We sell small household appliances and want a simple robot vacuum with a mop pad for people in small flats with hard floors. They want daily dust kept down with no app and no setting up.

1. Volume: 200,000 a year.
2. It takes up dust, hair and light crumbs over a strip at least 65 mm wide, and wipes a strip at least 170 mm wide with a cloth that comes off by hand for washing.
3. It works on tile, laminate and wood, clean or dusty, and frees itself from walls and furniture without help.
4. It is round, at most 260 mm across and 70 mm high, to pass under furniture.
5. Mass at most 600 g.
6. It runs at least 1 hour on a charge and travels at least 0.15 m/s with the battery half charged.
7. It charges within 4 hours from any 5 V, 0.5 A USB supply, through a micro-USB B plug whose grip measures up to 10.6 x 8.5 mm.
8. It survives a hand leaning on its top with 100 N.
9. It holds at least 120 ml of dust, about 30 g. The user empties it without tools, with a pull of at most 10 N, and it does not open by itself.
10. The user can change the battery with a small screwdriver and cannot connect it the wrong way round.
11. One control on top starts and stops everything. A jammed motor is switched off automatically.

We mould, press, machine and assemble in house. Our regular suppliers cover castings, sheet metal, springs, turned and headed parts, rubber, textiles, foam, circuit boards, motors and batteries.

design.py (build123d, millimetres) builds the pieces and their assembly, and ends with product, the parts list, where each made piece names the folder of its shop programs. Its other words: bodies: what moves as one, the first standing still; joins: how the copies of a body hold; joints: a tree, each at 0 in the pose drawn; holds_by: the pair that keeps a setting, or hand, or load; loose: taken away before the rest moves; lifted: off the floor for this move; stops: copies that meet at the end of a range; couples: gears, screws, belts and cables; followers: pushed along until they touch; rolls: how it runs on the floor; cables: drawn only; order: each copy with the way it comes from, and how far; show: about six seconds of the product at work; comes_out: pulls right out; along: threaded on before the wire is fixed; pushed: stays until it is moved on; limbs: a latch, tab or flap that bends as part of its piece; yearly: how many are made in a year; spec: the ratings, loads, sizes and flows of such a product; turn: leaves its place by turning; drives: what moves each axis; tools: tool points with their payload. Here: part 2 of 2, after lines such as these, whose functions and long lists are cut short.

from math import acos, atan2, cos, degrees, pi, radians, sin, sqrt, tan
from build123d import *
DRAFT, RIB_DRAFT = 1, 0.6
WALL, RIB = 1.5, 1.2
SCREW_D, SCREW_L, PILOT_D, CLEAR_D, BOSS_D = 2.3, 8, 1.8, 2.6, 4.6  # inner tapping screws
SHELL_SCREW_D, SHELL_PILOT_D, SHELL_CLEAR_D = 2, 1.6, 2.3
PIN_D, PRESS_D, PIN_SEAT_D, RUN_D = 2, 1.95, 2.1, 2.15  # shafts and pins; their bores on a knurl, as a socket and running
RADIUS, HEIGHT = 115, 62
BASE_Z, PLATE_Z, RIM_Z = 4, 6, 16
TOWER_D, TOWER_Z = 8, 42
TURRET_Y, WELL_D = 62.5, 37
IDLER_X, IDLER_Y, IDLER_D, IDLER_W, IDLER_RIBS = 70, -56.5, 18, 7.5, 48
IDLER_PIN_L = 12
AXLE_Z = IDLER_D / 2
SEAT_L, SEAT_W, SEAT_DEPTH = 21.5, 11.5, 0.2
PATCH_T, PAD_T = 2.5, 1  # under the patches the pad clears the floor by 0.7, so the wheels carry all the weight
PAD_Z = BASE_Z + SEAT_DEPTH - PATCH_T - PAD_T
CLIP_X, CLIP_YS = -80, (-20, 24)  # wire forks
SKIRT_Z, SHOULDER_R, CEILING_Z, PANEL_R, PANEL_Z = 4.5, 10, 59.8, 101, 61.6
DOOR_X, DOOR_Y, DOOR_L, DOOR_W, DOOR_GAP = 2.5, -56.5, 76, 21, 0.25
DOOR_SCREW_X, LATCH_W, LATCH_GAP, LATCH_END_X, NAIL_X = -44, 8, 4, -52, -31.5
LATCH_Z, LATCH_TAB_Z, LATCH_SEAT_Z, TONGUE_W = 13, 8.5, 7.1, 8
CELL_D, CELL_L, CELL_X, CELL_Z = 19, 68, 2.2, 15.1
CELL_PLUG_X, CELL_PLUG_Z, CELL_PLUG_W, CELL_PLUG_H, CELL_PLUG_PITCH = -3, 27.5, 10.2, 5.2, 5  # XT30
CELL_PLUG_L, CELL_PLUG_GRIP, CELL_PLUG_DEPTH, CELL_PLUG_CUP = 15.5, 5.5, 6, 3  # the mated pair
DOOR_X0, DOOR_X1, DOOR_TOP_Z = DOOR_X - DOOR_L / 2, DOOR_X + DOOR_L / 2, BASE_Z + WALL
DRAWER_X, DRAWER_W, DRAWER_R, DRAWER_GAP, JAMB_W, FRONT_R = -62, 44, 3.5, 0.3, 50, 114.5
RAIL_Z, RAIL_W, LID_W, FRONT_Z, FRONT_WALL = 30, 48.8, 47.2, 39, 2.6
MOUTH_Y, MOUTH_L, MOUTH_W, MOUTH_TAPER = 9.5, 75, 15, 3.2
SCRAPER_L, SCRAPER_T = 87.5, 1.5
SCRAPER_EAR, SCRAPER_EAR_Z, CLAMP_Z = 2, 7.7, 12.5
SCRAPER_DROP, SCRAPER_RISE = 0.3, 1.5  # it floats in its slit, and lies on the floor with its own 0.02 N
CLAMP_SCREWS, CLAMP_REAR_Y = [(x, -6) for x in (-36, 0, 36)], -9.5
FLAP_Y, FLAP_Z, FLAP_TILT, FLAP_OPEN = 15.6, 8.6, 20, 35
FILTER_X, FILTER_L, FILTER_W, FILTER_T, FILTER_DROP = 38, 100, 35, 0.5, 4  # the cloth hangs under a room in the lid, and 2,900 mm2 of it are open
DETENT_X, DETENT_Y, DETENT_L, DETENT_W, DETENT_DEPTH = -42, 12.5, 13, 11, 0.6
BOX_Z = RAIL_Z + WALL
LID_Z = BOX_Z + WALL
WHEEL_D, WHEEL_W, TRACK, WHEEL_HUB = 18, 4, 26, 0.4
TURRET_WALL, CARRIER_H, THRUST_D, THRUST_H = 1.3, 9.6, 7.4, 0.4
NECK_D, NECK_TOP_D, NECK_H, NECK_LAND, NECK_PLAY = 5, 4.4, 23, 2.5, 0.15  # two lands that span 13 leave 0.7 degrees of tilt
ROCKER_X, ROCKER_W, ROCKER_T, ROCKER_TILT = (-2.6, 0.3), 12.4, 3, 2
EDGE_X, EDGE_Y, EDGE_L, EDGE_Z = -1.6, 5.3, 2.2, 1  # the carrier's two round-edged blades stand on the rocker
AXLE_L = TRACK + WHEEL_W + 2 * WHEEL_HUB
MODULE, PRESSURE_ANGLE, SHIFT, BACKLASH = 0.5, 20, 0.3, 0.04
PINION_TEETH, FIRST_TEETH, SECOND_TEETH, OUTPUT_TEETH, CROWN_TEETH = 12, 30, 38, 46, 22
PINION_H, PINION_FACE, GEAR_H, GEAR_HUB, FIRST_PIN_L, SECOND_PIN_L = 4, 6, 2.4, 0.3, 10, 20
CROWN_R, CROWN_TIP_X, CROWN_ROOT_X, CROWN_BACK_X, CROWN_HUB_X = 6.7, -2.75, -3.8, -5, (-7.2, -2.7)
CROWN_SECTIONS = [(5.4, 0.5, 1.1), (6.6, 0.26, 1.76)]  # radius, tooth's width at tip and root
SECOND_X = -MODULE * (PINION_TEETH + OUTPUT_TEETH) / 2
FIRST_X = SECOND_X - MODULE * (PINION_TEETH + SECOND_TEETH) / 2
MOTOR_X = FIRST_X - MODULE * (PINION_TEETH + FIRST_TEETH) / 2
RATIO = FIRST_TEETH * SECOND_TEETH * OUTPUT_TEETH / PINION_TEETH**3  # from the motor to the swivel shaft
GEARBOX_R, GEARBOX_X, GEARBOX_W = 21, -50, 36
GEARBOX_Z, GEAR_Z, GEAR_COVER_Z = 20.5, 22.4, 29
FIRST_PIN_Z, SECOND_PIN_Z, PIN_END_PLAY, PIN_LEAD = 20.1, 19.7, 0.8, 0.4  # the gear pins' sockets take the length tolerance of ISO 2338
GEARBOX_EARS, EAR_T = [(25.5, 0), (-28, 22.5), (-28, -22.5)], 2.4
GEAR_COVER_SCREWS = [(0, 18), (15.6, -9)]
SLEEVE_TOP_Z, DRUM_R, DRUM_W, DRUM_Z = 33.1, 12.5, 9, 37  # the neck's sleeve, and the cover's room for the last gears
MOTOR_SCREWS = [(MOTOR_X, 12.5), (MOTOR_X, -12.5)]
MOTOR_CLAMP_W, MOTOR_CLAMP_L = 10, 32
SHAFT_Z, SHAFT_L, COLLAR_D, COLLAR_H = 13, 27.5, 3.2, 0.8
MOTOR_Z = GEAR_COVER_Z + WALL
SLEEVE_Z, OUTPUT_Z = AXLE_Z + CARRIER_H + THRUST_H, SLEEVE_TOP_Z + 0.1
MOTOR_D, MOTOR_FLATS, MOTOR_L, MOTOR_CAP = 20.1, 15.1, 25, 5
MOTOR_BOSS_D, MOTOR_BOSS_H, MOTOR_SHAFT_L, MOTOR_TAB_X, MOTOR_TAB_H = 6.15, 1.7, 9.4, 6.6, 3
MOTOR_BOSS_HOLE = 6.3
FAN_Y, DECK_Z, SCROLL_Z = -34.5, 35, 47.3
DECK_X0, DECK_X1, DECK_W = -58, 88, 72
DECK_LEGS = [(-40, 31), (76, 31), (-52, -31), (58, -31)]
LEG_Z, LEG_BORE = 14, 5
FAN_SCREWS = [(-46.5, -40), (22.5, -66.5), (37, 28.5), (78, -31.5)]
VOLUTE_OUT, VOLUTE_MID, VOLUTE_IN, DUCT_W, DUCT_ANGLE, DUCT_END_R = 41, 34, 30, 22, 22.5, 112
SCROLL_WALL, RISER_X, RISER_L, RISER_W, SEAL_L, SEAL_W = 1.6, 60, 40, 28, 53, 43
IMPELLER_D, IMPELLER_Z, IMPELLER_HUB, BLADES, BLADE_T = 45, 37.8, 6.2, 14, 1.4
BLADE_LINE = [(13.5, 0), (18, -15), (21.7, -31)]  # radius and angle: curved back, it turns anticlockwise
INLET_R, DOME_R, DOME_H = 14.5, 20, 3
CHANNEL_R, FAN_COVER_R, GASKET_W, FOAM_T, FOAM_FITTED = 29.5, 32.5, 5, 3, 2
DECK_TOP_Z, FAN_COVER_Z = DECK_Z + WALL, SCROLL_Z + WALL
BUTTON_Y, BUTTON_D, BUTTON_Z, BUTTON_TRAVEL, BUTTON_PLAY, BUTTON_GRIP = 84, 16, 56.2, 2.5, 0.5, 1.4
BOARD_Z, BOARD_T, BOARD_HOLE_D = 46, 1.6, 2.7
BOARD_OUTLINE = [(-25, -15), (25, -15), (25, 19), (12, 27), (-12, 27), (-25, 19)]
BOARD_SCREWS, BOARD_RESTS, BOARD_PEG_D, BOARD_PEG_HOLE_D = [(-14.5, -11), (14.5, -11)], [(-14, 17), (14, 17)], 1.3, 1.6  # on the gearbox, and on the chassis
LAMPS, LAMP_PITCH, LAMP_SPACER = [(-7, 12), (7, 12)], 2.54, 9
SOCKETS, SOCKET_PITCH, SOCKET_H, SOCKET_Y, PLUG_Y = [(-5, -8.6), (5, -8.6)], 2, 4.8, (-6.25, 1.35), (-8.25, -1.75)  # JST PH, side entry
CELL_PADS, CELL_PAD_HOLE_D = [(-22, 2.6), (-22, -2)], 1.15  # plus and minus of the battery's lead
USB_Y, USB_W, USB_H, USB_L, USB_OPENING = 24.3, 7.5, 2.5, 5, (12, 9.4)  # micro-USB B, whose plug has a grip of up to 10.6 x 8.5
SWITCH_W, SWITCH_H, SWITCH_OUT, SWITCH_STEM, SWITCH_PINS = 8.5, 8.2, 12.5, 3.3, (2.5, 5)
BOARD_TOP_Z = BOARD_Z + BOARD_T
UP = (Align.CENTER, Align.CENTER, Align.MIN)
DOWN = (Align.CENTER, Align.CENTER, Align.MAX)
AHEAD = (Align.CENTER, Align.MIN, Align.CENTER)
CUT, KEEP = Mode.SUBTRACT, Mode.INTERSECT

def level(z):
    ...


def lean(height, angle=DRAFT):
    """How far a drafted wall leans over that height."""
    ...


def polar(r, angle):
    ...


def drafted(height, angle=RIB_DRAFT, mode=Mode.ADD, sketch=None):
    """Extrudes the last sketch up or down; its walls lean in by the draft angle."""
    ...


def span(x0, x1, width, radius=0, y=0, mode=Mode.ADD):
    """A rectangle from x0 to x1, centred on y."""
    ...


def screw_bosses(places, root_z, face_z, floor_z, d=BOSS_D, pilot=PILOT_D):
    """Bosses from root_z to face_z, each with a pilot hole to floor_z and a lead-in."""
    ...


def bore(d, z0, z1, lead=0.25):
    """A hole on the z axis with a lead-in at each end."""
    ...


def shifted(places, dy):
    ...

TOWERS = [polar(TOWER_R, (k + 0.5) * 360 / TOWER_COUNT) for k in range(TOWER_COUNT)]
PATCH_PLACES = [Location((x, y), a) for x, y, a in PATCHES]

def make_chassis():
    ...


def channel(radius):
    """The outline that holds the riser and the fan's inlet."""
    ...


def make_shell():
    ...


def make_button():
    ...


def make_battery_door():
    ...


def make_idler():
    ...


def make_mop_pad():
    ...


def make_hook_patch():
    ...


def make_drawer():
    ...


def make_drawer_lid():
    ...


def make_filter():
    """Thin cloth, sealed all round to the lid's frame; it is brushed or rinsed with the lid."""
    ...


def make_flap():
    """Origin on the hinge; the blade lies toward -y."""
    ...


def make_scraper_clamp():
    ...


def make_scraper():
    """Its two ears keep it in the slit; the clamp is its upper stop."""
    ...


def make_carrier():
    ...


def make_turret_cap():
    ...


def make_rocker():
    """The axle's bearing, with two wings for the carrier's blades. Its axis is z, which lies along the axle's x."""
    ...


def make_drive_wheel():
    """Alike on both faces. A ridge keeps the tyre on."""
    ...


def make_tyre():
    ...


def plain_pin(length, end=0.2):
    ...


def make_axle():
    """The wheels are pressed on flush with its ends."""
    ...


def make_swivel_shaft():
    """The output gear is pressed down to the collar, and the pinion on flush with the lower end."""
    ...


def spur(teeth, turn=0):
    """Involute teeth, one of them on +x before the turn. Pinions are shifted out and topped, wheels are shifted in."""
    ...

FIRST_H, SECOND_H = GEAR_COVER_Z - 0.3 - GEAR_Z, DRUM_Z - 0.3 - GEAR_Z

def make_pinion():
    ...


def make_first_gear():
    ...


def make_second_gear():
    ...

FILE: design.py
def make_output_gear():
    """When the cleaner is lifted, the turret hangs on this gear's hub, which lies on the neck's sleeve."""
    hub, hub_r = DRUM_Z - 0.3 - OUTPUT_Z, NECK_TOP_D / 2 + 1
    with BuildPart() as gear:
        Cylinder(hub_r, hub, align=UP)
        extrude(Pos(0, 0, GEAR_HUB) * spur(OUTPUT_TEETH), GEAR_H, dir=(0, 0, 1))
        with Locations((0, 0, GEAR_HUB + GEAR_H)):
            Cylinder(MODULE * OUTPUT_TEETH / 2 - 2.2, 1, align=DOWN, mode=CUT)
            Cylinder(hub_r, 1, align=DOWN)
        bore(PRESS_D, 0, hub)
    return gear.part


def make_crown_gear():
    """Its axis is z, which lies along the axle's x."""
    with BuildPart() as tooth:
        for r, tip, root in CROWN_SECTIONS:
            with BuildSketch(Plane.YZ.offset(r)):
                Polygon((-root / 2, CROWN_ROOT_X), (root / 2, CROWN_ROOT_X), (tip / 2, CROWN_TIP_X), (-tip / 2, CROWN_TIP_X), align=None)
        loft(ruled=True)
    with BuildPart() as crown:
        with BuildSketch(Plane.XZ):
            Polygon((0, CROWN_HUB_X[0]), (2, CROWN_HUB_X[0]), (2.1, CROWN_BACK_X), (CROWN_R, CROWN_BACK_X), (CROWN_R, CROWN_ROOT_X), (2.1, CROWN_ROOT_X), (2, CROWN_HUB_X[1]), (0, CROWN_HUB_X[1]), align=None)
        revolve(axis=Axis.Z)
        with PolarLocations(0, CROWN_TEETH):
            add(tooth.part)
        bore(PRESS_D, *CROWN_HUB_X)
    return crown.part


# ---------------------------------------------------------------- gearbox
def gearbox_outline(inset=0):
    with BuildSketch() as outline:
        Circle(GEARBOX_R - inset)
        span(GEARBOX_X + inset, 0, GEARBOX_W - 2 * inset, 7 - inset)
    return outline.sketch


def sleeve_bore():
    """It narrows from the lower land to the upper one."""
    low, top, upper_z = (NECK_D + NECK_PLAY) / 2, (NECK_TOP_D + NECK_PLAY) / 2, AXLE_Z + NECK_H - NECK_LAND
    flare = lean(SLEEVE_TOP_Z - upper_z, RIB_DRAFT)
    with BuildPart() as room:
        with BuildSketch(Plane.XZ):
            Polygon((0, SLEEVE_Z), (low + 0.3, SLEEVE_Z), (low + flare, SLEEVE_Z + 0.3), (low, SLEEVE_Z + NECK_LAND), (low - 0.1, upper_z),
                    (top + flare, upper_z + 0.5), (top, SLEEVE_TOP_Z), (0, SLEEVE_TOP_Z), align=None)
        revolve(axis=Axis.Z)
    return room.part


def make_gearbox_base():
    floor = GEARBOX_Z + WALL
    with BuildPart() as base:
        drafted(GEAR_COVER_Z - GEARBOX_Z, sketch=Pos(0, 0, GEARBOX_Z) * gearbox_outline())
        with BuildSketch(level(GEARBOX_Z)):
            for x, y in GEARBOX_EARS:
                SlotCenterPoint((x - 3 * (y == 0), y * 0.85), (x, y), 7)
        extrude(amount=EAR_T)
        drafted(floor - GEAR_COVER_Z, mode=CUT, sketch=Pos(0, 0, GEAR_COVER_Z) * gearbox_outline(WALL))
        with BuildSketch(level(GEARBOX_Z)):  # the turret's well
            Circle(WELL_D / 2 + WALL + 0.4)
            Circle(WELL_D / 2, mode=CUT)
        drafted(PLATE_Z + 0.2 - GEARBOX_Z)
        with BuildSketch(level(floor)):  # sleeve of the carrier's neck, with three ribs
            with PolarLocations(GEARBOX_R / 2, 3, -90, 270):
                Rectangle(GEARBOX_R - WALL, RIB)
        drafted(5)
        screw_bosses(GEAR_COVER_SCREWS + MOTOR_SCREWS, floor, GEAR_COVER_Z, floor - 0.3)
        with Locations((0, 0, SLEEVE_Z)):
            Cylinder(THRUST_D / 2, GEARBOX_Z - SLEEVE_Z, align=UP)
        with BuildSketch(level(floor)):
            Circle(THRUST_D / 2 + 0.1)
        drafted(SLEEVE_TOP_Z - floor, DRAFT)
        add(sleeve_bore(), mode=CUT)
        with Locations((FIRST_X, 0, GEARBOX_Z), (SECOND_X, 0, GEARBOX_Z)):  # sockets of the gear pins
            Cylinder(2.2, WALL, align=DOWN)
        with Locations((FIRST_X, 0, floor), (SECOND_X, 0, floor)):
            Cylinder(2, GEAR_Z - floor - 0.05, align=UP)
        with Locations((FIRST_X, 0, FIRST_PIN_Z), (SECOND_X, 0, SECOND_PIN_Z)):
            Cylinder(PIN_SEAT_D / 2, GEAR_Z - SECOND_PIN_Z, align=UP, mode=CUT)
        with Locations(*[(x, y, GEARBOX_Z) for x, y in GEARBOX_EARS + [(MOTOR_X, 0)]]):
            Cylinder(CLEAR_D / 2, EAR_T, align=UP, mode=CUT)
    return base.part


def motor_outline(play=0):
    with BuildSketch() as outline:
        Circle(MOTOR_D / 2 + play)
        Rectangle(2 * MOTOR_D, MOTOR_FLATS + 2 * play, mode=KEEP)
    return outline.sketch


def drum(grow=0):
    """The room over the output gear and the second gear's pinion, or with a wall's thickness the drum round it."""
    with BuildPart() as room:
        with BuildSketch(level(GEAR_COVER_Z)):
            Circle(DRUM_R + grow)
            SlotCenterPoint((SECOND_X / 2, 0), (SECOND_X, 0), DRUM_W + 2 * grow)
        drafted(DRUM_Z + grow - GEAR_COVER_Z)
    return room.part


def make_gearbox_cover():
    with BuildPart() as cover:
        with BuildSketch(level(GEAR_COVER_Z)):
            add(gearbox_outline(0.1))
            with Locations(*GEAR_COVER_SCREWS, *MOTOR_SCREWS):
                Circle(CLEAR_D / 2, mode=CUT)
            with Locations((MOTOR_X, 0)):
                Circle(MOTOR_BOSS_HOLE / 2, mode=CUT)
        extrude(amount=WALL)
        add(drum(WALL))
        add(drum(), mode=CUT)
        with Locations((0, 0, DRUM_Z + WALL)):  # upper bearing of the swivel shaft
            Cylinder(RUN_D / 2 + RIB, WALL, align=UP)
        bore(RUN_D, DRUM_Z, DRUM_Z + 2 * WALL, 0.3)
        with Locations((FIRST_X, 0, GEAR_COVER_Z)):  # the short pin's socket goes through, and the motor's can shuts the pin in
            Cylinder(PIN_SEAT_D / 2, WALL, align=UP, mode=CUT)
        depth = SECOND_PIN_Z + SECOND_PIN_L + PIN_END_PLAY - DRUM_Z
        with BuildSketch(level(DRUM_Z)):  # a boss with a blind socket shuts the long pin in
            with Locations((SECOND_X, 0)):
                Circle(BOSS_D / 2)
        drafted(depth + RIB)
        with Locations((SECOND_X, 0, DRUM_Z)):
            Cylinder(PIN_SEAT_D / 2, depth, align=UP, mode=CUT)
            Cone(PIN_SEAT_D / 2 + PIN_LEAD, PIN_SEAT_D / 2, PIN_LEAD, align=UP, mode=CUT)
        with BuildSketch(level(GEAR_COVER_Z)):  # lip
            add(gearbox_outline(WALL + 0.1))
            add(gearbox_outline(WALL + 1.2), mode=CUT)
            with Locations(*GEAR_COVER_SCREWS):
                Circle(BOSS_D / 2 + 1, mode=CUT)
        drafted(-1.2, 5)
        screw_bosses(shifted(BOARD_SCREWS, BUTTON_Y - TURRET_Y), MOTOR_Z, BOARD_Z, MOTOR_Z)
    return cover.part


def motor_room():
    with BuildPart() as room:
        with BuildSketch():
            Rectangle(MOTOR_CLAMP_W + 2, MOTOR_FLATS + 0.55)
        drafted(MOTOR_L)
    return room.part


def make_motor_clamp():
    """Origin at the motor's front face; it straddles the can's flats."""
    reach = MOTOR_SCREWS[0][1]
    with BuildPart() as clamp:
        with BuildSketch():
            Rectangle(MOTOR_CLAMP_W, MOTOR_FLATS + 0.55 + 2 * WALL)
        drafted(MOTOR_L + WALL)
        fillet(clamp.edges().filter_by(Axis.X).group_by(Axis.Z)[-1], WALL)
        with BuildSketch():
            RectangleRounded(MOTOR_CLAMP_W, MOTOR_CLAMP_L, 3)
            with GridLocations(0, 2 * reach, 1, 2):
                Circle(CLEAR_D / 2, mode=CUT)
        extrude(amount=WALL)
        add(motor_room(), mode=CUT)
        with Locations((0, 0, MOTOR_L)):
            Cylinder(MOTOR_BOSS_D / 2 + 0.15, WALL, align=UP, mode=CUT)
    return clamp.part


# ---------------------------------------------------------------- fan
def volute(grow=0):
    """Two tangent arcs that widen anticlockwise into a straight duct to the rear."""
    out, mid, low, duct = VOLUTE_OUT + grow, VOLUTE_MID + grow, VOLUTE_IN + grow, DUCT_W - VOLUTE_OUT + grow
    centre, r = (mid - low) / 2, (mid + low) / 2
    tongue = (duct, -sqrt(r**2 - (centre - duct) ** 2))
    with BuildSketch() as flat:
        with BuildLine():
            ThreePointArc((-out, 0), ((mid - out) / 2, (mid + out) / 2), (mid, 0))
            ThreePointArc((mid, 0), (centre, -r), tongue)
            Polyline(tongue, (duct, -RADIUS), (-out, -RADIUS), (-out, 0))
        make_face()
        fillet(flat.vertices().sort_by_distance((*tongue, 0))[0], 0.8)
    with BuildSketch() as outline:
        add(Location((0, FAN_Y), DUCT_ANGLE) * flat.sketch)
        Circle(DUCT_END_R + (0 if grow else 3), mode=KEEP)
    return outline.sketch


def make_fan_housing():
    with BuildPart() as housing:
        # deck, which also roofs the drawer
        with BuildSketch(level(DECK_Z)):
            span(DECK_X0, DECK_X1, DECK_W, 6)
            add(volute(SCROLL_WALL))
            with Locations(*FAN_SCREWS[:2]):
                Circle(BOSS_D + 2)
        extrude(amount=WALL)
        # scroll and riser
        drafted(SCROLL_Z - DECK_TOP_Z, sketch=Pos(0, 0, DECK_TOP_Z) * volute(SCROLL_WALL))
        drafted(DECK_TOP_Z - SCROLL_Z, mode=CUT, sketch=Pos(0, 0, SCROLL_Z) * volute())
        with BuildSketch(level(DECK_TOP_Z)):
            with Locations((RISER_X, 0)):
                RectangleRounded(RISER_L + 2 * SCROLL_WALL, RISER_W + 2 * SCROLL_WALL, 4 + SCROLL_WALL)
        drafted(SCROLL_Z - DECK_TOP_Z)
        with BuildSketch(level(SCROLL_Z)):
            with Locations((RISER_X, 0)):
                RectangleRounded(RISER_L, RISER_W, 4)
        drafted(DECK_Z - SCROLL_Z, mode=CUT)
        screw_bosses(FAN_SCREWS, DECK_TOP_Z, SCROLL_Z, DECK_TOP_Z)
        # hollow legs, each with a cup that centres it on its boss
        with BuildSketch(level(DECK_Z)):
            with Locations(*DECK_LEGS):
                Circle(LEG_BORE / 2 + WALL + 0.2)
        drafted(LEG_Z - 1.5 - DECK_Z)
        with BuildSketch(level(DECK_TOP_Z)):
            with Locations(*DECK_LEGS):
                Circle(LEG_BORE / 2 + 0.2)
        drafted(LEG_Z + WALL - DECK_TOP_Z, mode=CUT)
        with Locations(*[(x, y, LEG_Z) for x, y in DECK_LEGS]):
            Cone(BOSS_D / 2 + 0.4, BOSS_D / 2 + 0.1, 1.5, align=DOWN, mode=CUT)
            Cylinder(CLEAR_D / 2, WALL, align=UP, mode=CUT)
        # the motor's socket
        with BuildSketch(level(DECK_Z)):
            with Locations((0, FAN_Y)):
                add(motor_outline(0.1 + RIB))
                add(motor_outline(0.1), mode=CUT)
        drafted(-2.5, 4)
        with Locations((0, FAN_Y, DECK_Z)):
            Cylinder(MOTOR_BOSS_HOLE / 2, WALL, align=UP, mode=CUT)
        # ribs that keep the drawer on its rails, and the detent's spring finger
        with BuildSketch(level(DECK_Z)):
            for y in (-21, 21):
                span(DECK_X0 + 3, RISER_X - SEAL_L / 2 - 5, RIB + 0.6, y=y)
        drafted(LID_Z + 0.3 - DECK_Z, 10)
        with BuildSketch(level(DECK_Z)):
            span(DETENT_X - 3.7, DETENT_X + DETENT_L, DETENT_W + 3, y=DETENT_Y)
            span(DETENT_X - 2.2, DETENT_X + DETENT_L + 1, DETENT_W, y=DETENT_Y, mode=CUT)
        extrude(amount=WALL, mode=CUT)
        with BuildSketch(Plane.XZ.offset(-DETENT_Y)):
            with Locations((DETENT_X, LID_Z)):
                Polygon((-1.1, 0.1), (-0.35, 0.05 - DETENT_DEPTH), (0.35, 0.05 - DETENT_DEPTH), (1.1, 0.1), (1.2, DECK_Z - LID_Z), (-1.2, DECK_Z - LID_Z), align=None)
        extrude(amount=DETENT_W / 2, both=True)
    return housing.part


def make_fan_cover():
    with BuildPart() as cover:
        with BuildSketch(level(SCROLL_Z)):
            add(volute(SCROLL_WALL))
            add(channel(FAN_COVER_R))
            with Locations(*FAN_SCREWS):
                Circle(BOSS_D + 1)
                Circle(CLEAR_D / 2, mode=CUT)
            with Locations((RISER_X, 0)):
                RectangleRounded(RISER_L - 2.6, RISER_W - 2.6, 2.8, mode=CUT)
            with Locations((0, FAN_Y)):
                Circle(DOME_R, mode=CUT)
        extrude(amount=WALL)
        with BuildSketch(level(SCROLL_Z)):  # spigot in the riser
            with Locations((RISER_X, 0)):
                RectangleRounded(RISER_L - 0.3, RISER_W - 0.3, 3.9)
                RectangleRounded(RISER_L - 2.6, RISER_W - 2.6, 2.8, mode=CUT)
        drafted(-1.5, 4)
        with BuildPart(mode=Mode.PRIVATE) as inlet:  # dome with a grille of curved bars
            with BuildSketch(Plane.XZ):
                Polygon((DOME_R, 0), (DOME_R + 1, 0), (DOME_R + 1, WALL), (DOME_R + 0.4, WALL), (INLET_R + 1.4, DOME_H + WALL), (INLET_R, DOME_H + WALL), (INLET_R, DOME_H), (INLET_R + 1, DOME_H), align=None)
            revolve(axis=Axis.Z)
            with BuildSketch(level(DOME_H)):
                with BuildLine(mode=Mode.PRIVATE) as bar:
                    ThreePointArc(polar(3.5, 0), polar(9, 22), polar(INLET_R + 0.4, 50))
                with PolarLocations(0, 7):
                    SlotArc(bar.wire(), 1.4)
                Circle(5)
            extrude(amount=WALL)
        with Locations((0, FAN_Y, SCROLL_Z)):
            add(inlet.part)
    return cover.part


def make_impeller():
    r, gap = IMPELLER_D / 2, 0.8
    top = SCROLL_Z - gap - IMPELLER_Z
    hub = IMPELLER_HUB
    with BuildPart() as impeller:
        with BuildSketch(level(RIB)):
            with BuildLine(mode=Mode.PRIVATE) as blade:
                ThreePointArc(*[polar(*p) for p in BLADE_LINE])
            with PolarLocations(0, BLADES):
                SlotArc(blade.wire(), BLADE_T)
        drafted(top + DOME_H - RIB, DRAFT)
        with BuildSketch(Plane.XZ):  # the blades follow the cover's dome
            Polygon((INLET_R + 0.5, top + DOME_H), (DOME_R - 0.5, top), (r + 1, top), (r + 1, top + DOME_H), align=None)
        revolve(axis=Axis.Z, mode=CUT)
        with BuildSketch(Plane.XZ):  # back plate, cone and hub
            Polygon((0, 0), (2.3, 0), (2.4, hub - 2.6), (3.6, hub - 2.6), (12, 0), (r, 0), (r, RIB), (12.4, RIB), (2.6, hub - 0.8), (2.3, hub), (0, hub), align=None)
        revolve(axis=Axis.Z)
        bore(PRESS_D, 0, hub)
    return impeller.part


def make_fan_gasket():
    with BuildPart() as gasket:
        with BuildSketch():
            add(channel(CHANNEL_R + GASKET_W / 2))
            add(channel(CHANNEL_R - GASKET_W / 2), mode=CUT)
        extrude(amount=FOAM_T)
    return gasket.part


def make_drawer_seal():
    with BuildPart() as seal:
        with BuildSketch():
            RectangleRounded(SEAL_L, SEAL_W, GASKET_W + 2)
            RectangleRounded(SEAL_L - 2 * GASKET_W, SEAL_W - 2 * GASKET_W, 2, mode=CUT)
        extrude(amount=FOAM_T)
    return seal.part


# ---------------------------------------------------------------- board and bought parts
def make_board():
    with BuildPart() as board:
        with BuildSketch():
            Polygon(*BOARD_OUTLINE, align=None)
            with Locations(*BOARD_SCREWS):
                Circle(BOARD_HOLE_D / 2, mode=CUT)
            with Locations(*BOARD_RESTS):
                Circle(BOARD_PEG_HOLE_D / 2, mode=CUT)
            with Locations(*CELL_PADS):
                Circle(CELL_PAD_HOLE_D / 2, mode=CUT)
            with GridLocations(*SWITCH_PINS, 3, 2):
                Circle(0.45, mode=CUT)
            with Locations(*LAMPS), GridLocations(LAMP_PITCH, 0, 2, 1):
                Circle(0.45, mode=CUT)
            with Locations(*SOCKETS), GridLocations(SOCKET_PITCH, 0, 2, 1):
                Circle(0.375, mode=CUT)
            with Locations((0, USB_Y - 1.46)), GridLocations(5, 0, 2, 1):  # the USB socket's four legs
                Circle(0.425, mode=CUT)
            with Locations((0, USB_Y + 1.24)), GridLocations(7, 0, 2, 1):
                SlotOverall(1.3, 0.6, rotation=90, mode=CUT)
        extrude(amount=BOARD_T)
    return board.part


def make_switch_body():
    with BuildPart() as body:
        Box(SWITCH_W, SWITCH_W, SWITCH_H, align=UP)
        chamfer(body.faces().sort_by(Axis.Z)[-1].edges(), 0.3)
        with Locations((0, 0, SWITCH_H)):
            Box(SWITCH_STEM + 0.2, SWITCH_STEM + 0.2, 3, mode=CUT)
        with Locations((0, 0, SWITCH_H - 0.7)):
            Box(SWITCH_STEM + 1.2, SWITCH_STEM + 1.2, BUTTON_TRAVEL + 1.05, align=DOWN, mode=CUT)
        with GridLocations(*SWITCH_PINS, 3, 2):
            Box(0.6, 0.3, 3.5, align=DOWN)
    return body.part


def make_switch_stem():
    with BuildPart() as stem:
        with Locations((0, 0, SWITCH_H - 1.75)):
            Box(SWITCH_STEM + 1, SWITCH_STEM + 1, 1, align=UP)
            Box(SWITCH_STEM, SWITCH_STEM, SWITCH_OUT - SWITCH_H + 1.75, align=UP)
        chamfer(stem.faces().sort_by(Axis.Z)[-1].edges(), 0.3)
    return stem.part


def make_lamp():
    with BuildPart() as lamp:
        Cylinder(1.9, LAMP_SPACER + 1, align=UP)
        Cylinder(1.5, LAMP_SPACER + 5.2, align=UP)
        fillet(lamp.edges().sort_by(Axis.Z)[-1], 1.4)
        with GridLocations(LAMP_PITCH, 0, 2, 1):
            Box(0.5, 0.5, 3, align=DOWN)
    return lamp.part


def make_usb_socket():
    """Micro-USB B: the mouth, 6.9 x 1.85, looks to +y."""
    with BuildPart() as socket:
        with BuildSketch(Plane.XZ.offset(-3.3)) as shell:
            Rectangle(USB_W, USB_H, align=(Align.CENTER, Align.MIN))
            chamfer(shell.vertices().group_by(Axis.Y)[0], 0.9)
        extrude(amount=USB_L)
        with BuildSketch(Plane.XZ.offset(-3.3)) as mouth:
            with Locations((0, USB_H / 2)):
                Rectangle(6.9, 1.85)
            chamfer(mouth.vertices().group_by(Axis.Y)[0], 0.75)
            with Locations((0, USB_H / 2 + 0.3)):
                Rectangle(5, 0.6, mode=CUT)
        extrude(amount=3.5, mode=CUT)
    return socket.part


def make_socket():
    """JST PH header with two pins; its mouth looks to -y, and the slot in its top keys the plug."""
    with BuildPart() as socket:
        with Locations((0, SOCKET_Y[0], SOCKET_H / 2)):
            Box(5.9, SOCKET_Y[1] - SOCKET_Y[0], SOCKET_H, align=AHEAD)
            Box(4.9, PLUG_Y[1] - SOCKET_Y[0], 3.5, align=AHEAD, mode=CUT)
        with Locations((0, SOCKET_Y[0], SOCKET_H)):
            Box(1.2, 4, 2, align=AHEAD, mode=CUT)
        with GridLocations(SOCKET_PITCH, 0, 2, 1):
            Box(0.5, 0.5, 3.4, align=DOWN)
    return socket.part


def make_plug():
    with BuildPart() as plug:
        with Locations((0, PLUG_Y[0], SOCKET_H - 0.6)):
            Box(1, 5.8, 0.8, align=AHEAD)
        with Locations((0, PLUG_Y[0], SOCKET_H / 2)):
            Box(4.92, PLUG_Y[1] - PLUG_Y[0], 3.52, align=AHEAD)
            Box(5.8, 1, 4.5, align=AHEAD)
            with GridLocations(SOCKET_PITCH, 0, 2, 1):
                Box(1.4, 1.5, 1.6, align=AHEAD, mode=CUT)
    return plug.part


def keyed_outline(inset=0):
    """The section of an XT30 connector, whose two cut corners key it."""
    with BuildSketch() as outline:
        Rectangle(CELL_PLUG_H - 2 * inset, CELL_PLUG_W - 2 * inset)
        chamfer(outline.vertices().group_by(Axis.Y)[0], 1.3 - 0.6 * inset)
    return outline.sketch


def make_cell_socket():
    """Origin at its mouth, which looks to +z."""
    length = CELL_PLUG_L - CELL_PLUG_GRIP
    with BuildPart() as socket:
        extrude(keyed_outline(), -length)
        extrude(keyed_outline(0.6), -CELL_PLUG_DEPTH, mode=CUT)
        with Locations((0, 0, -length)), GridLocations(0, CELL_PLUG_PITCH, 1, 2):
            Cylinder(1.3, CELL_PLUG_CUP, align=DOWN)
    return socket.part


def make_cell_plug():
    with BuildPart() as plug:
        extrude(keyed_outline(), CELL_PLUG_GRIP)
        extrude(keyed_outline(0.59), 0.2 - CELL_PLUG_DEPTH)
        with Locations((0, 0, CELL_PLUG_GRIP)), GridLocations(0, CELL_PLUG_PITCH, 1, 2):
            Cylinder(1.3, CELL_PLUG_CUP, align=UP)
    return plug.part


def make_motor():
    """Plus on the marked terminal, at +x, turns the shaft anticlockwise, seen from its end."""
    with BuildPart() as motor:
        extrude(motor_outline(), MOTOR_L - MOTOR_CAP, dir=(0, 0, -1))
        fillet(motor.faces().sort_by(Axis.Z)[-1].edges(), 0.9)
        extrude(motor_outline(-0.5), MOTOR_L, dir=(0, 0, -1))
        Cylinder(MOTOR_BOSS_D / 2, MOTOR_BOSS_H, align=UP)
        Cylinder(PIN_D / 2 + 0.02, 2 * MOTOR_BOSS_H + 2, mode=CUT)
        with Locations((0, 0, -MOTOR_L)):
            Cylinder(MOTOR_BOSS_D / 2, MOTOR_TAB_H / 2, align=DOWN)
            with GridLocations(2 * MOTOR_TAB_X, 0, 2, 1):
                Box(0.4, 2, MOTOR_TAB_H, align=DOWN)
    return motor.part


def make_motor_shaft():
    with BuildPart() as shaft:
        with Locations((0, 0, MOTOR_SHAFT_L)):
            Cylinder(PIN_D / 2, MOTOR_SHAFT_L + MOTOR_BOSS_H + 0.9, align=DOWN)
        chamfer(shaft.edges().sort_by(Axis.Z)[-1], 0.2)
    return shaft.part


def make_cell():
    """The cell and its protection board, in one shrink sleeve."""
    with BuildPart() as cell:
        Cylinder(CELL_D / 2, CELL_L, align=UP)
        fillet(cell.edges().filter_by(GeomType.CIRCLE), 1)
    return cell.part


def tapping_screw(d):
    """Pan head with a cross recess; origin under the head."""
    with BuildPart() as screw:
        Cylinder(0.95 * d, 0.83 * d, align=UP)
        fillet(screw.edges().sort_by(Axis.Z)[-1], 0.36 * d)
        Cylinder(d / 2, SCREW_L - 0.8 * d, align=DOWN)
        with Locations((0, 0, -SCREW_L)):
            Cone(0.1 * d, d / 2, 0.8 * d, align=UP)
        with Locations((0, 0, 0.83 * d)), PolarLocations(0, 2, angular_range=180):
            Box(d, 0.22 * d, 0.45 * d, align=DOWN, mode=CUT)
    return screw.part


# ---------------------------------------------------------------- assembly
TURRET = Pos(0, TURRET_Y, AXLE_Z)
GEARBOX = Pos(0, TURRET_Y, 0)
BOARD = Pos(0, BUTTON_Y, BOARD_Z)
FLIP, ALONG_X = Rot(180, 0, 0), Rot(0, 90, 0)
DRIVE_MOTOR, FAN_MOTOR = Pos(MOTOR_X, TURRET_Y, MOTOR_Z) * Rot(0, 180, 0), Pos(0, FAN_Y, DECK_Z)
CELL_PLUG = Pos(CELL_PLUG_X + CELL_PLUG_L / 2 - CELL_PLUG_GRIP, DOOR_Y, CELL_PLUG_Z) * ALONG_X

if __name__ == "__main__":
    screw, shell_screw, patch, idler, tyre = tapping_screw(SCREW_D), tapping_screw(SHELL_SCREW_D), make_hook_patch(), make_idler(), make_tyre()
    pinion, motor, motor_shaft, wheel, lamp = make_pinion(), make_motor(), make_motor_shaft(), make_drive_wheel(), make_lamp()
    idler_pin, socket, plug = plain_pin(IDLER_PIN_L), make_socket(), make_plug()
    assembly = Compound(children=[
        make_chassis(),  # Chassis-1
        make_shell(),  # Top shell-1
        *[Pos(x, y, TOWER_Z - WALL) * FLIP * shell_screw for x, y in TOWERS],  # Shell screw
        *[Pos(0, 0, BASE_Z + SEAT_DEPTH) * place * patch for place in PATCH_PLACES],  # Hook patch
        make_mop_pad(),  # Mop pad-1
        *[Pos(s * IDLER_X, IDLER_Y, AXLE_Z) * ALONG_X * idler for s in (-1, 1)],  # Idler
        *[Pos(s * IDLER_X - IDLER_PIN_L / 2, IDLER_Y, AXLE_Z) * ALONG_X * idler_pin for s in (-1, 1)],  # Idler pin
        Pos(0, DOOR_Y, 0) * make_battery_door(),  # Battery door-1
        Pos(DOOR_SCREW_X, DOOR_Y, LATCH_SEAT_Z) * FLIP * screw,  # Door screw-1
        Pos(CELL_X - CELL_L / 2, DOOR_Y, CELL_Z) * ALONG_X * make_cell(),  # Cell-1
        CELL_PLUG * make_cell_plug(),  # Cell plug-1
        CELL_PLUG * make_cell_socket(),  # Cell socket-1
        make_drawer(),  # Drawer-1
        make_drawer_lid(),  # Drawer lid-1
        Pos(FILTER_X, 0, BOX_Z - FILTER_DROP - FILTER_T) * make_filter(),  # Filter-1
        Pos(0, FLAP_Y, FLAP_Z) * Rot(-FLAP_TILT, 0, 0) * make_flap(),  # Flap-1
        Pos(0, SCRAPER_T / 2, 0) * Rot(90, 0, 0) * make_scraper(),  # Scraper-1
        make_scraper_clamp(),  # Scraper clamp-1
        *[Pos(x, y, CLAMP_Z + WALL) * screw for x, y in CLAMP_SCREWS],  # Clamp screw
        TURRET * make_carrier(),  # Turret carrier-1
        TURRET * make_turret_cap(),  # Turret cap-1
        TURRET * ALONG_X * make_rocker(),  # Axle rocker-1
        TURRET * Pos(-AXLE_L / 2, 0, 0) * ALONG_X * make_axle(),  # Axle-1
        TURRET * ALONG_X * make_crown_gear(),  # Crown gear-1
        *[TURRET * Pos(s * TRACK / 2, 0, 0) * ALONG_X * wheel for s in (1, -1)],  # Drive wheel
        *[TURRET * Pos(s * TRACK / 2, 0, 0) * ALONG_X * tyre for s in (1, -1)],  # Tyre
        GEARBOX * Pos(0, 0, SHAFT_Z) * make_swivel_shaft(),  # Swivel shaft-1
        GEARBOX * Pos(0, 0, SHAFT_Z) * pinion,  # Pinion-1
        GEARBOX * Pos(0, 0, OUTPUT_Z) * make_output_gear(),  # Output gear-1
        GEARBOX * Pos(SECOND_X, 0, GEAR_Z) * make_second_gear(),  # Second gear-1
        GEARBOX * Pos(FIRST_X, 0, GEAR_Z + FIRST_H) * FLIP * make_first_gear(),  # First gear-1
        GEARBOX * Pos(FIRST_X, 0, FIRST_PIN_Z) * plain_pin(FIRST_PIN_L),  # Gear pin-1
        GEARBOX * Pos(SECOND_X, 0, SECOND_PIN_Z) * plain_pin(SECOND_PIN_L),  # Long gear pin-1
        GEARBOX * make_gearbox_base(),  # Gearbox base-1
        GEARBOX * make_gearbox_cover(),  # Gearbox cover-1
        DRIVE_MOTOR * motor,  # Motor-1
        DRIVE_MOTOR * motor_shaft,  # Motor shaft-1
        DRIVE_MOTOR * Pos(0, 0, MOTOR_BOSS_H + 0.3) * pinion,  # Pinion-2
        GEARBOX * Pos(MOTOR_X, 0, MOTOR_Z) * make_motor_clamp(),  # Motor clamp-1

        *[GEARBOX * Pos(x, y, MOTOR_Z) * screw for x, y in GEAR_COVER_SCREWS],  # Gear cover screw
        *[GEARBOX * Pos(x, y, MOTOR_Z + WALL) * screw for x, y in MOTOR_SCREWS],  # Motor screw
        *[GEARBOX * Pos(x, y, GEARBOX_Z + EAR_T) * screw for x, y in GEARBOX_EARS],  # Gearbox screw
        FAN_MOTOR * motor,  # Motor-2
        FAN_MOTOR * motor_shaft,  # Motor shaft-2
        make_fan_housing(),  # Fan housing-1
        *[Pos(x, y, LEG_Z + WALL) * screw for x, y in DECK_LEGS],  # Deck screw
        Pos(0, FAN_Y, IMPELLER_Z) * make_impeller(),  # Impeller-1
        make_fan_cover(),  # Fan cover-1
        *[Pos(x, y, FAN_COVER_Z) * screw for x, y in FAN_SCREWS],  # Fan screw
        Pos(0, 0, FAN_COVER_Z) * make_fan_gasket(),  # Fan gasket-1
        Pos(RISER_X, 0, DECK_Z - FOAM_T) * make_drawer_seal(),  # Drawer seal-1
        BOARD * make_board(),  # Board-1
        *[BOARD * Pos(x, y, BOARD_T) * screw for x, y in BOARD_SCREWS],  # Board screw
        BOARD * Pos(0, 0, BOARD_T) * make_switch_body(),  # Switch body-1
        BOARD * Pos(0, 0, BOARD_T) * make_switch_stem(),  # Switch stem-1
        Pos(0, BUTTON_Y, BUTTON_Z) * make_button(),  # Button-1
        BOARD * Pos(*LAMPS[0], BOARD_T) * lamp,  # Charge lamp-1
        BOARD * Pos(*LAMPS[1], BOARD_T) * lamp,  # Run lamp-1
        BOARD * Pos(0, USB_Y, BOARD_T) * make_usb_socket(),  # USB socket-1
        *[BOARD * Pos(x, y, BOARD_T) * socket for x, y in SOCKETS],  # Lead socket
        *[BOARD * Pos(x, y, BOARD_T) * plug for x, y in SOCKETS],  # Lead plug
    ])


def moulded(folder, material, finish, **more):
    return {"folder": folder, "material": material, "finish": finish, **more}


def copies(name, count):
    return [f"{name}-{k + 1}" for k in range(count)]


def hinge(name, on, at, axis, **more):
    return {"name": name, "type": "hinge", "on": on, "moves": name, "at": list(at), "axis": list(axis), **more}


def put(names, way, travel, **more):
    return {"put": names if isinstance(names, list) else [names], "from": list(way), "travel": travel, **more}


def wire(colour, d, *points):
    return {"d": d, "finish": f"{colour} plastic", "through": [["chassis", list(at), list(way)] for at, way in points]}


def motor_lead(colour, socket, side, *points):
    """A 26 AWG wire from one pole of a plug, back over the gearbox, then along its points."""
    x, y, z = SOCKETS[socket][0] + side * SOCKET_PITCH / 2, BUTTON_Y + SOCKETS[socket][1] + PLUG_Y[0], BOARD_TOP_Z + SOCKET_H / 2
    return wire(colour, 1.2, ((x, y + 1.5, z), BACK), ((x, y - 6, z), BACK), *points)


def to_drive_motor(side):
    x, y, z = MOTOR_X - side * MOTOR_TAB_X, 48 - 1.5 * side, MOTOR_Z + MOTOR_L + 2
    return ((-16, y, z - 6), LEFT), ((x + 8, y, z - 3.5), (-1, 0, 0.3)), ((x, TURRET_Y - 5, z), Y), ((x, TURRET_Y - 1, z), Y)


def through_the_forks(lane):
    x, z = CLIP_X + (-0.9, 0.9)[lane % 2], PLATE_Z + 2 + 2 * (lane // 2)
    return ((x, CLIP_YS[1] + 12, z), BACK), ((x, CLIP_YS[0] - 3, z), BACK)


def round_the_drawer(lane):
    """Along the deck's edge, and down round the drawer's closed end."""
    y = 41 - 1.5 * lane
    return ((-16, y, 42), LEFT), ((-52, y, 40), LEFT), ((-68, y + 16, 24), (0, 0.3, -1)), *through_the_forks(lane)


def battery_leads(colour, pole):
    """Two 22 AWG wires of one pole: from the board to the socket, with a bow that lets it be drawn out of the bay, and from the plug to the pack."""
    (x, y), side = CELL_PADS[pole], 1 - 2 * pole
    y, cup_y, cup = y + BUTTON_Y, DOOR_Y + side * CELL_PLUG_PITCH / 2, CELL_PLUG_L / 2 + CELL_PLUG_CUP
    return [
        wire(colour, 1.5, ((x, y, BOARD_Z), BELOW), ((x - 8, y - 1, 37), LEFT), ((-52, y - 3, 34), (-1, -0.3, -0.3)), ((-76 - side, 62, 18), (-0.3, -1, -0.5)), *through_the_forks(2 + pole),
             ((-78 + 2 * side, -50, 26), (0, -1, 0.3)), ((-64, cup_y - 14, CELL_PLUG_Z), X), ((-40, cup_y, CELL_PLUG_Z), X), ((CELL_PLUG_X - cup, cup_y, CELL_PLUG_Z), X)),
        wire(colour, 1.5, ((CELL_PLUG_X + cup, cup_y, CELL_PLUG_Z), X), ((CELL_X + 20, cup_y, CELL_PLUG_Z), X), ((CELL_X + CELL_L / 2 - 3, cup_y, CELL_Z + CELL_D / 2 - 0.4), (1, 0, -0.6))),
    ]


GREY, BLACK, NATURAL = "#868686 plastic", "#161616 plastic", "#efede4 plastic"
POM = "acetal (POM)"
MOTOR, SWITCH = "small brushed DC motor 130, 3.7 V, 13000 rpm, knurled shaft", "PCB latching push switch 8.5 x 8.5, self-locking"
SCREW = {"bought": f"TAPPING {SCREW_D}x{SCREW_L}"}
MOTOR_TORQUE, MOTOR_STALL, MOTOR_SPEED, GEAR_YIELD = 0.0007, 0.0037, 13000 * 6, 0.75  # N m, degrees a second
X, Y, Z, LEFT, BACK, BELOW = (1, 0, 0), (0, 1, 0), (0, 0, 1), (-1, 0, 0), (0, -1, 0), (0, 0, -1)
FAN_TAB_Z = DECK_Z - MOTOR_L - 2
DRAWER_TRAVEL = RADIUS - DRAWER_X

product = {
    "name": "Round bump-and-go robot vacuum with mop pad",
    "yearly": 200000,
    "pieces": {
        "Chassis": moulded("chassis", "ABS", GREY),
        "Top shell": moulded("shell", "ABS", GREY),
        "Button": moulded("button", "ABS", "#c9c9c9 plastic"),
        "Battery door": moulded("battery_door", "ABS", GREY),
        "Idler": moulded("idler", POM, BLACK),
        "Drawer": moulded("drawer", "ABS", GREY),
        "Drawer lid": moulded("drawer_lid", "ABS", GREY),
        "Flap": moulded("flap", "PP", "#6e6e6e plastic"),
        "Scraper clamp": moulded("scraper_clamp", "ABS", BLACK),
        "Turret carrier": moulded("carrier", POM, BLACK),
        "Turret cap": moulded("turret_cap", POM, BLACK),
        "Drive wheel": moulded("drive_wheel", POM, BLACK),
        "Axle rocker": moulded("rocker", POM, BLACK),
        "Tyre": moulded("tyre", "rubber NR", "black rubber"),
        "Pinion": moulded("pinion", POM, NATURAL),
        "First gear": moulded("first_gear", "PA6", NATURAL),
        "Second gear": moulded("second_gear", POM, NATURAL),
        "Output gear": moulded("output_gear", "PA6", NATURAL),
        "Crown gear": moulded("crown_gear", "PA6", NATURAL),
        "Gearbox base": moulded("gearbox_base", "ABS", BLACK),
        "Gearbox cover": moulded("gearbox_cover", POM, BLACK),
        "Motor clamp": moulded("motor_clamp", "ABS", BLACK),
        "Fan housing": moulded("fan_housing", "ABS", BLACK),
        "Fan cover": moulded("fan_cover", "ABS", BLACK),
        "Impeller": moulded("impeller", "PP", "#dcdde0 plastic"),
        "Mop pad": {"folder": "mop_pad", "material": "felt", "finish": "#dedede felt"},
        "Filter": {"folder": "filter", "material": "felt", "finish": "white felt"},
        "Scraper": {"folder": "scraper", "material": "silicone", "finish": "white silicone"},
        "Fan gasket": {"folder": "fan_gasket", "material": "foam", "finish": "dark grey foam"},
        "Drawer seal": {"folder": "drawer_seal", "material": "foam", "finish": "dark grey foam"},
        "Axle": {"folder": "axle", "material": "steel C45", "finish": "nickel steel"},  # drawn wire; the rocker loads it at mid-span
        "Swivel shaft": {"folder": "swivel_shaft", "material": "cold-heading steel C10C", "finish": "nickel steel"},
        "Board": {"folder": "board", "material": "FR4", "finish": "green"},
        "Hook patch": {"bought": "self-adhesive hook tape 20 x 10", "material": "PA6", "finish": "white plastic", "grams": 0.1},
        "Idler pin": {"bought": f"ISO2338 {PIN_D}x{IDLER_PIN_L}"},
        "Gear pin": {"bought": f"ISO2338 {PIN_D}x{FIRST_PIN_L}"},
        "Long gear pin": {"bought": f"ISO2338 {PIN_D}x{SECOND_PIN_L}"},
        "Cell": {"bought": "lithium-ion cell pack 1S 18650, 3.7 V 1200 mAh, with protection board (2.8 V, 5 A, and a thermistor on the cell that stops the charge above 45 degrees C) and leads", "material": "steel", "finish": "#8a62a8 plastic", "grams": 39},
        "Cell plug": {"bought": "XT30 plug, 2 poles, keyed, 15 A", "material": "pa66", "finish": "yellow plastic", "grams": 0.8},
        "Cell socket": {"bought": "XT30 socket, 2 poles, keyed, 15 A", "material": "pa66", "finish": "yellow plastic", "grams": 0.8},
        "Motor": {"bought": MOTOR, "material": "steel", "finish": "zinc steel", "grams": 16.6},
        "Motor shaft": {"bought": MOTOR, "material": "steel", "finish": "steel", "grams": 0.27},
        "Switch body": {"bought": SWITCH, "material": "pa66", "finish": "black plastic", "grams": 0.97},
        "Switch stem": {"bought": SWITCH, "material": "pom", "finish": "white plastic", "grams": 0.13},
        "Charge lamp": {"bought": "LED 3 mm red, 2 V 5 mA, on a 9 mm spacer", "material": "epoxy", "finish": "red plastic", "grams": 0.25},
        "Run lamp": {"bought": "LED 3 mm blue, 3 V 5 mA, on a 9 mm spacer", "material": "epoxy", "finish": "blue plastic", "grams": 0.25},
        "USB socket": {"bought": "micro-USB B receptacle Molex 105017, 5 V 1.8 A", "material": "steel", "finish": "nickel steel", "grams": 0.3},
        "Lead socket": {"bought": "JST S2B-PH-K header, 2 poles, 2 A", "material": "pa66", "finish": "white plastic", "grams": 0.15},
        "Lead plug": {"bought": "JST PHR-2 plug, 2 poles, 2 A", "material": "pa66", "finish": "white plastic", "grams": 0.1},
        "Shell screw": {"bought": f"TAPPING {SHELL_SCREW_D}x{SCREW_L}", "finish": "blackened steel"},
        **{f"{name} screw": SCREW for name in ("Door", "Clamp", "Gear cover", "Motor", "Gearbox", "Deck", "Fan", "Board")},
    },
    "bodies": {
        "chassis": ["Chassis-1"],
        "turret": ["Turret carrier-1", "Turret cap-1"],
        "axle rocker": ["Axle rocker-1"],
        "drive wheel": ["Axle-1", "Crown gear-1", *copies("Drive wheel", 2), *copies("Tyre", 2)],
        "swivel shaft": ["Swivel shaft-1", "Pinion-1", "Output gear-1"],
        "second gear": ["Second gear-1"],
        "first gear": ["First gear-1"],
        "drive rotor": ["Motor shaft-1", "Pinion-2"],
        "impeller": ["Motor shaft-2", "Impeller-1"],
        "left idler": ["Idler-1"],
        "right idler": ["Idler-2"],
        "drawer": ["Drawer-1", "Drawer lid-1", "Filter-1", "Scraper clamp-1", *copies("Clamp screw", 3)],
        "scraper": ["Scraper-1"],
        "flap": ["Flap-1"],
        "button": ["Button-1", "Switch stem-1"],
        "mop pad": ["Mop pad-1"],
    },
    "joins": [
        *[[patch, "Chassis-1", "glue"] for patch in copies("Hook patch", 8)],
        *[[pin, "Chassis-1", "snap"] for pin in copies("Idler pin", 2)],
        ["Drawer lid-1", "Drawer-1", "snap"],
        ["Filter-1", "Drawer lid-1", "glue"],  # hot-melt, all round
        ["Turret cap-1", "Turret carrier-1", "snap"],
        ["Crown gear-1", "Axle-1", "press"], ["Drive wheel-1", "Axle-1", "press"], ["Drive wheel-2", "Axle-1", "press"],
        ["Tyre-1", "Drive wheel-1", "press"], ["Tyre-2", "Drive wheel-2", "press"],  # stretched 3% over the rim's ridge
        ["Pinion-1", "Swivel shaft-1", "press"], ["Output gear-1", "Swivel shaft-1", "press"],
        ["Pinion-2", "Motor shaft-1", "press"], ["Impeller-1", "Motor shaft-2", "press"],
        ["Fan gasket-1", "Fan cover-1", "glue"], ["Drawer seal-1", "Fan housing-1", "glue"],
        ["Button-1", "Switch stem-1", "press"],
        *[[part, "Board-1", "solder"] for part in ("Switch body-1", "Charge lamp-1", "Run lamp-1", "USB socket-1", *copies("Lead socket", 2))],
        *[[plug, socket, "press"] for plug, socket in zip([*copies("Lead plug", 2), "Cell plug-1"], [*copies("Lead socket", 2), "Cell socket-1"])],  # friction-locked plugs that pull out by hand
    ],
    "joints": [
        hinge("turret", "chassis", (0, TURRET_Y, GEARBOX_Z), Z),
        hinge("axle rocker", "turret", (EDGE_X, TURRET_Y, AXLE_Z + EDGE_Z + RIB / 2), Y, range=[-ROCKER_TILT, ROCKER_TILT], holds_by="load", lifted=True),  # the floor levels it; it falls to a stop when the cleaner is lifted
        hinge("drive wheel", "axle rocker", (0, TURRET_Y, AXLE_Z), LEFT),
        hinge("swivel shaft", "chassis", (0, TURRET_Y, GEAR_Z), Z),
        hinge("second gear", "chassis", (SECOND_X, TURRET_Y, GEAR_Z), Z),
        hinge("first gear", "chassis", (FIRST_X, TURRET_Y, GEAR_Z), Z),
        hinge("drive rotor", "chassis", (MOTOR_X, TURRET_Y, MOTOR_Z), Z),
        hinge("impeller", "chassis", (0, FAN_Y, DECK_Z), Z),
        hinge("left idler", "chassis", (-IDLER_X, IDLER_Y, AXLE_Z), LEFT),
        hinge("right idler", "chassis", (IDLER_X, IDLER_Y, AXLE_Z), LEFT),
        {"name": "drawer", "type": "slide", "on": "chassis", "moves": "drawer", "at": [0, 0, RAIL_Z], "axis": X, "range": [0, DRAWER_TRAVEL], "comes_out": True, "holds_by": ["Drawer seal-1", "Drawer lid-1"]},
        {"name": "scraper", "type": "slide", "on": "drawer", "moves": "scraper", "at": [0, 0, SCRAPER_EAR_Z], "axis": Z, "range": [-SCRAPER_DROP, SCRAPER_RISE], "holds_by": "load", "lifted": True},  # it rides on the floor, and drops onto its ears when the cleaner is lifted
        hinge("flap", "drawer", (0, FLAP_Y, FLAP_Z), LEFT, range=[0, FLAP_OPEN], holds_by="load"),
        {"name": "button", "type": "slide", "on": "chassis", "moves": "button", "at": [0, BUTTON_Y, HEIGHT], "axis": BELOW, "range": [0, BUTTON_TRAVEL], "holds_by": ["Switch body-1", "Switch stem-1"]},
        {"name": "mop pad", "type": "slide", "on": "chassis", "moves": "mop pad", "at": [0, IDLER_Y, PAD_Z + PAD_T], "axis": BELOW, "range": [0, 10], "loose": True, "holds_by": ["Mop pad-1", "Hook patch-1"]},
    ],
    "stops": [
        {"joint": "drawer", "at": 0, "between": ["Drawer-1", "Chassis-1"]},
        {"joint": "axle rocker", "at": -ROCKER_TILT, "between": ["Axle-1", "Turret carrier-1"]},
        {"joint": "axle rocker", "at": ROCKER_TILT, "between": ["Axle-1", "Turret cap-1"]},
        {"joint": "scraper", "at": -SCRAPER_DROP, "between": ["Scraper-1", "Drawer-1"]},
        {"joint": "scraper", "at": SCRAPER_RISE, "between": ["Scraper-1", "Scraper clamp-1"]},
        {"joint": "flap", "at": 0, "between": ["Flap-1", "Drawer-1"]},
        {"joint": "flap", "at": FLAP_OPEN, "between": ["Flap-1", "Scraper clamp-1"]},
        {"joint": "button", "at": 0, "between": ["Switch stem-1", "Switch body-1"]},
        {"joint": "button", "at": BUTTON_TRAVEL, "between": ["Switch stem-1", "Switch body-1"]},
    ],
    "couples": [
        {"follows": "second gear", "drive": "swivel shaft", "ratio": -OUTPUT_TEETH / PINION_TEETH, "between": ["Second gear-1", "Output gear-1"]},
        {"follows": "first gear", "drive": "second gear", "ratio": -SECOND_TEETH / PINION_TEETH, "between": ["First gear-1", "Second gear-1"]},
        {"follows": "drive rotor", "drive": "first gear", "ratio": -FIRST_TEETH / PINION_TEETH, "between": ["Pinion-2", "First gear-1"]},
    ],
    "limbs": [{"name": "detent", "of": "Fan housing-1", "at": [DETENT_X + DETENT_L, DETENT_Y, DECK_Z + WALL / 2], "axis": Y, "range": [0, 3.3],
               "box": [[DETENT_X - 3, DETENT_Y - DETENT_W / 2 - 0.7, LID_Z - 1], [DETENT_X + DETENT_L, DETENT_Y + DETENT_W / 2 + 0.7, DECK_TOP_Z + 0.5]]}],
    "followers": [
        # A differential: the pinion's teeth push the crown gear, so the axle turns by 12/22 of what the shaft turns against the turret.
        {"joint": "drive wheel", "between": ["Crown gear-1", "Pinion-1"], "pushed": True},
        {"joint": "detent", "between": ["Fan housing-1", "Drawer lid-1"], "toward": -1},
    ],
    "rolls": {"along": Y, "wheels": [["drive wheel", "Tyre-1"], ["drive wheel", "Tyre-2"], ["left idler", "Idler-1"], ["right idler", "Idler-2"]], "driven_by": "drive wheel"},
    "drives": [
        # The shaft drives the wheels on open floor, and swivels the turret when they slip.
        {"joint": "swivel shaft", "by": ["Motor-1", "Motor shaft-1"], "rated": MOTOR_TORQUE * RATIO * GEAR_YIELD, "peak": MOTOR_STALL * RATIO * GEAR_YIELD, "speed": MOTOR_SPEED / RATIO},
        {"joint": "impeller", "by": ["Motor-2", "Motor shaft-2"], "rated": MOTOR_TORQUE, "peak": MOTOR_STALL, "speed": MOTOR_SPEED},
    ],
    "tools": [{"on": "Drawer-1", "at": [0, MOUTH_Y, BASE_Z], "payload_kg": 0.03}],  # a drawer full of dust
    # Rails. VBUS: 5 V, 0.5 A from the micro-USB socket to the charger and the red lamp.
    # VBAT: 2.8 to 4.2 V from the pack, over its keyed 15 A plug and 22 AWG wire; 0.9 A running, 3.3 A at start.
    # The pack's own protection board, ahead of all wires, cuts off at 5 A and at 2.8 V,
    # and stops the charge when its thermistor on the cell reads above 45 degrees C.
    # Drive motor: plug 1, 0.3 A, 1.9 A stalled. Fan motor: plug 2, 0.6 A, 1.9 A stalled. One 5.7 A MOSFET switches both and the blue lamp.
    # The motors turn opposite ways: the fan's has plus (yellow) on its marked terminal, the drive's has minus (blue) there.
    # A comparator on a shunt latches that MOSFET off within a second of a jam (over 1.4 A at 3.7 V, in proportion to the voltage),
    # and whenever VBUS is there, so the pack charges with the button in or out. Switching off for two seconds resets it.
    # The button is also the stop: its second push lets the MOSFET's gate fall. There are no brakes or encoders.
    # The charger's own thermistor is on the board, and reads only the air in the housing.
    "cables": [
        motor_lead("white", 0, -1, *to_drive_motor(-1)),
        motor_lead("blue", 0, 1, *to_drive_motor(1)),
        motor_lead("yellow", 1, -1, *round_the_drawer(0), ((-62, FAN_Y - 5.5, FAN_TAB_Z), X), ((-16, FAN_Y - 3, FAN_TAB_Z - 1), X), ((1, FAN_Y - 3, FAN_TAB_Z - 1), X), ((MOTOR_TAB_X - 0.2, FAN_Y - 0.6, FAN_TAB_Z - 0.4), (1, 1, 0))),
        motor_lead("green", 1, 1, *round_the_drawer(1), ((-62, FAN_Y - 4, FAN_TAB_Z), X), ((-44, FAN_Y - 3.5, FAN_TAB_Z), X), ((-MOTOR_TAB_X - 0.2, FAN_Y, FAN_TAB_Z), X)),
        *battery_leads("red", 0), *battery_leads("black", 1),
    ],
    "order": [
        *[{"group": f"wheel {k}", "steps": [{"put": [f"Drive wheel-{k}"]}, put(f"Tyre-{k}", X, 8)]} for k in (1, 2)],
        {"group": "wheelset", "steps": [{"put": ["Axle-1"]}, put("Crown gear-1", LEFT, 15), put("Axle rocker-1", X, 20), put("@wheel 1", X, 8), put("@wheel 2", LEFT, 8)]},
        {"group": "spindle", "steps": [{"put": ["Swivel shaft-1"]}, put("Output gear-1", Z, 10)]},
        {"group": "drive motor", "steps": [{"put": ["Motor-1", "Motor shaft-1"]}]},
        {"group": "lid with motor", "steps": [{"put": ["Gearbox cover-1"]}, put("@drive motor", Z, 15), put("Pinion-2", BELOW, 12)]},
        {"group": "gearbox", "steps": [
            {"put": ["Gearbox base-1"]}, put(["Gear pin-1", "Long gear pin-1"], Z, 12), put("Second gear-1", Z, 18), put("First gear-1", Z, 12), put("@spindle", Z, 25),
            put("@lid with motor", Z, 15), put(copies("Gear cover screw", 2), Z, 20), put("Motor clamp-1", Z, 32), put(copies("Motor screw", 2), Z, 35),
            # The shaft's top stands proud of the cover, and rests on an anvil while the pinion is pressed on in the open carrier.
            put("Turret carrier-1", BELOW, 30), put("Pinion-1", BELOW, 15), put("@wheelset", BELOW, 20), put("Turret cap-1", BELOW, 12)]},
        {"group": "circuit", "steps": [
            {"put": ["Board-1"]}, put(["Switch body-1", "Switch stem-1"], Z, 8), put(["Charge lamp-1", "Run lamp-1", "USB socket-1", *copies("Lead socket", 2)], Z, 8), put("Button-1", Z, 8)]},
        {"group": "battery plug", "steps": [{"put": ["Cell socket-1"]}, put("Cell plug-1", X, 10)]},
        {"group": "filter lid", "steps": [{"put": ["Drawer lid-1"]}, put("Filter-1", BELOW, 15)]},
        {"group": "dust box", "steps": [
            {"put": ["Drawer-1"]}, put(["Scraper-1", "Flap-1"], Z, 40), put("Scraper clamp-1", Z, 32), put(copies("Clamp screw", 3), Z, 35),
            {"put": ["@filter lid"], "turn": {"at": [RADIUS - FRONT_WALL, 0, BOX_Z + WALL / 2], "axis": Y, "angle": 6}, "path": [[-2.5, 0, 0], [0, 0, 15]]}]},
        {"group": "deck", "steps": [{"put": ["Fan housing-1"]}, put("Drawer seal-1", BELOW, 25)]},
        # The motor shaft's rear end rests on an anvil while the impeller is pressed on.
        {"group": "fan", "steps": [{"put": ["Motor-2", "Motor shaft-2"]}, put("@deck", Z, 35), put("Impeller-1", Z, 15)]},
        {"group": "left idler", "steps": [{"put": ["Idler-1"]}, put("Idler pin-1", X, 14)]},
        {"group": "right idler", "steps": [{"put": ["Idler-2"]}, put("Idler pin-2", X, 14)]},
        {"put": ["Chassis-1"]},
        put("@left idler", BELOW, 18), put("@right idler", BELOW, 18),
        put("@gearbox", Z, 45), put(copies("Gearbox screw", 3), Z, 45),
        put("@fan", Z, 45), put(copies("Deck screw", 4), Z, 45),
        put("Fan cover-1", Z, 15), put(copies("Fan screw", 4), Z, 15), put("Fan gasket-1", Z, 10),
        # Board and plugs go on in the open, and the shell carries no wire.
        put("@circuit", Z, 20), put(copies("Board screw", 2), Z, 20), put(copies("Lead plug", 2), BACK, 10),
        put("Top shell-1", Z, 60), put(copies("Shell screw", 8), BELOW, 50),
        put("@battery plug", BELOW, 30), put("Cell-1", BELOW, 25),
        {"put": ["Battery door-1"], "turn": {"at": [DOOR_X1, DOOR_Y, PLATE_Z], "axis": Y, "angle": -14}, "path": [[-2.2, 0, -0.6], [0, 0, -12]]}, put("Door screw-1", BELOW, 15),
        put("@dust box", X, DRAWER_TRAVEL + 5), put(copies("Hook patch", 8), BELOW, 8), put("Mop pad-1", BELOW, 8),
    ],
    "show": [
        {"move": {"button": BUTTON_TRAVEL}, "seconds": 0.3},
        {"move": {"button": 1.5, "flap": FLAP_OPEN, "impeller": 720}, "light": True, "seconds": 0.4},
        {"move": {"swivel shaft": -1980, "impeller": 4320}, "seconds": 1.4, "steady": True},
        {"move": {"swivel shaft": -2340, "turret": -360, "impeller": 7200}, "seconds": 1.2, "steady": True},
        {"move": {"swivel shaft": -3660, "impeller": 9360}, "seconds": 0.8, "steady": True},
        {"move": {"button": BUTTON_TRAVEL, "impeller": 10080}, "seconds": 0.3},
        {"move": {"button": 0, "flap": 0}, "light": False, "seconds": 0.3},
        {"move": {"drawer": 130}, "seconds": 0.9},
        {"move": {"drawer": 0}, "seconds": 0.7},
    ],
    "spec": {
        "size": [2 * RADIUS, 2 * RADIUS, HEIGHT],
        "grams": 475,
        "volts": 3.7, "watts": 3.3, "run_hours": 1.2,
        "loads": [{"on": "Top shell-1", "newtons": 100, "way": BELOW, "at": [0, 0, PANEL_Z]}],  # a hand leans on it
        # About 1.4 l/s, which is 2.4 m/s in the throat and costs 85 Pa in the filter: enough for dust, hair and light crumbs.
        "flows": [{"of": "air", "bar": 0.004, "in": [0, MOUTH_Y, BASE_Z + 1], "out": [0, 4 - RADIUS, (DECK_TOP_Z + SCROLL_Z) / 2], "open": {"flap": FLAP_OPEN}, "bore": 4}],
    },
}
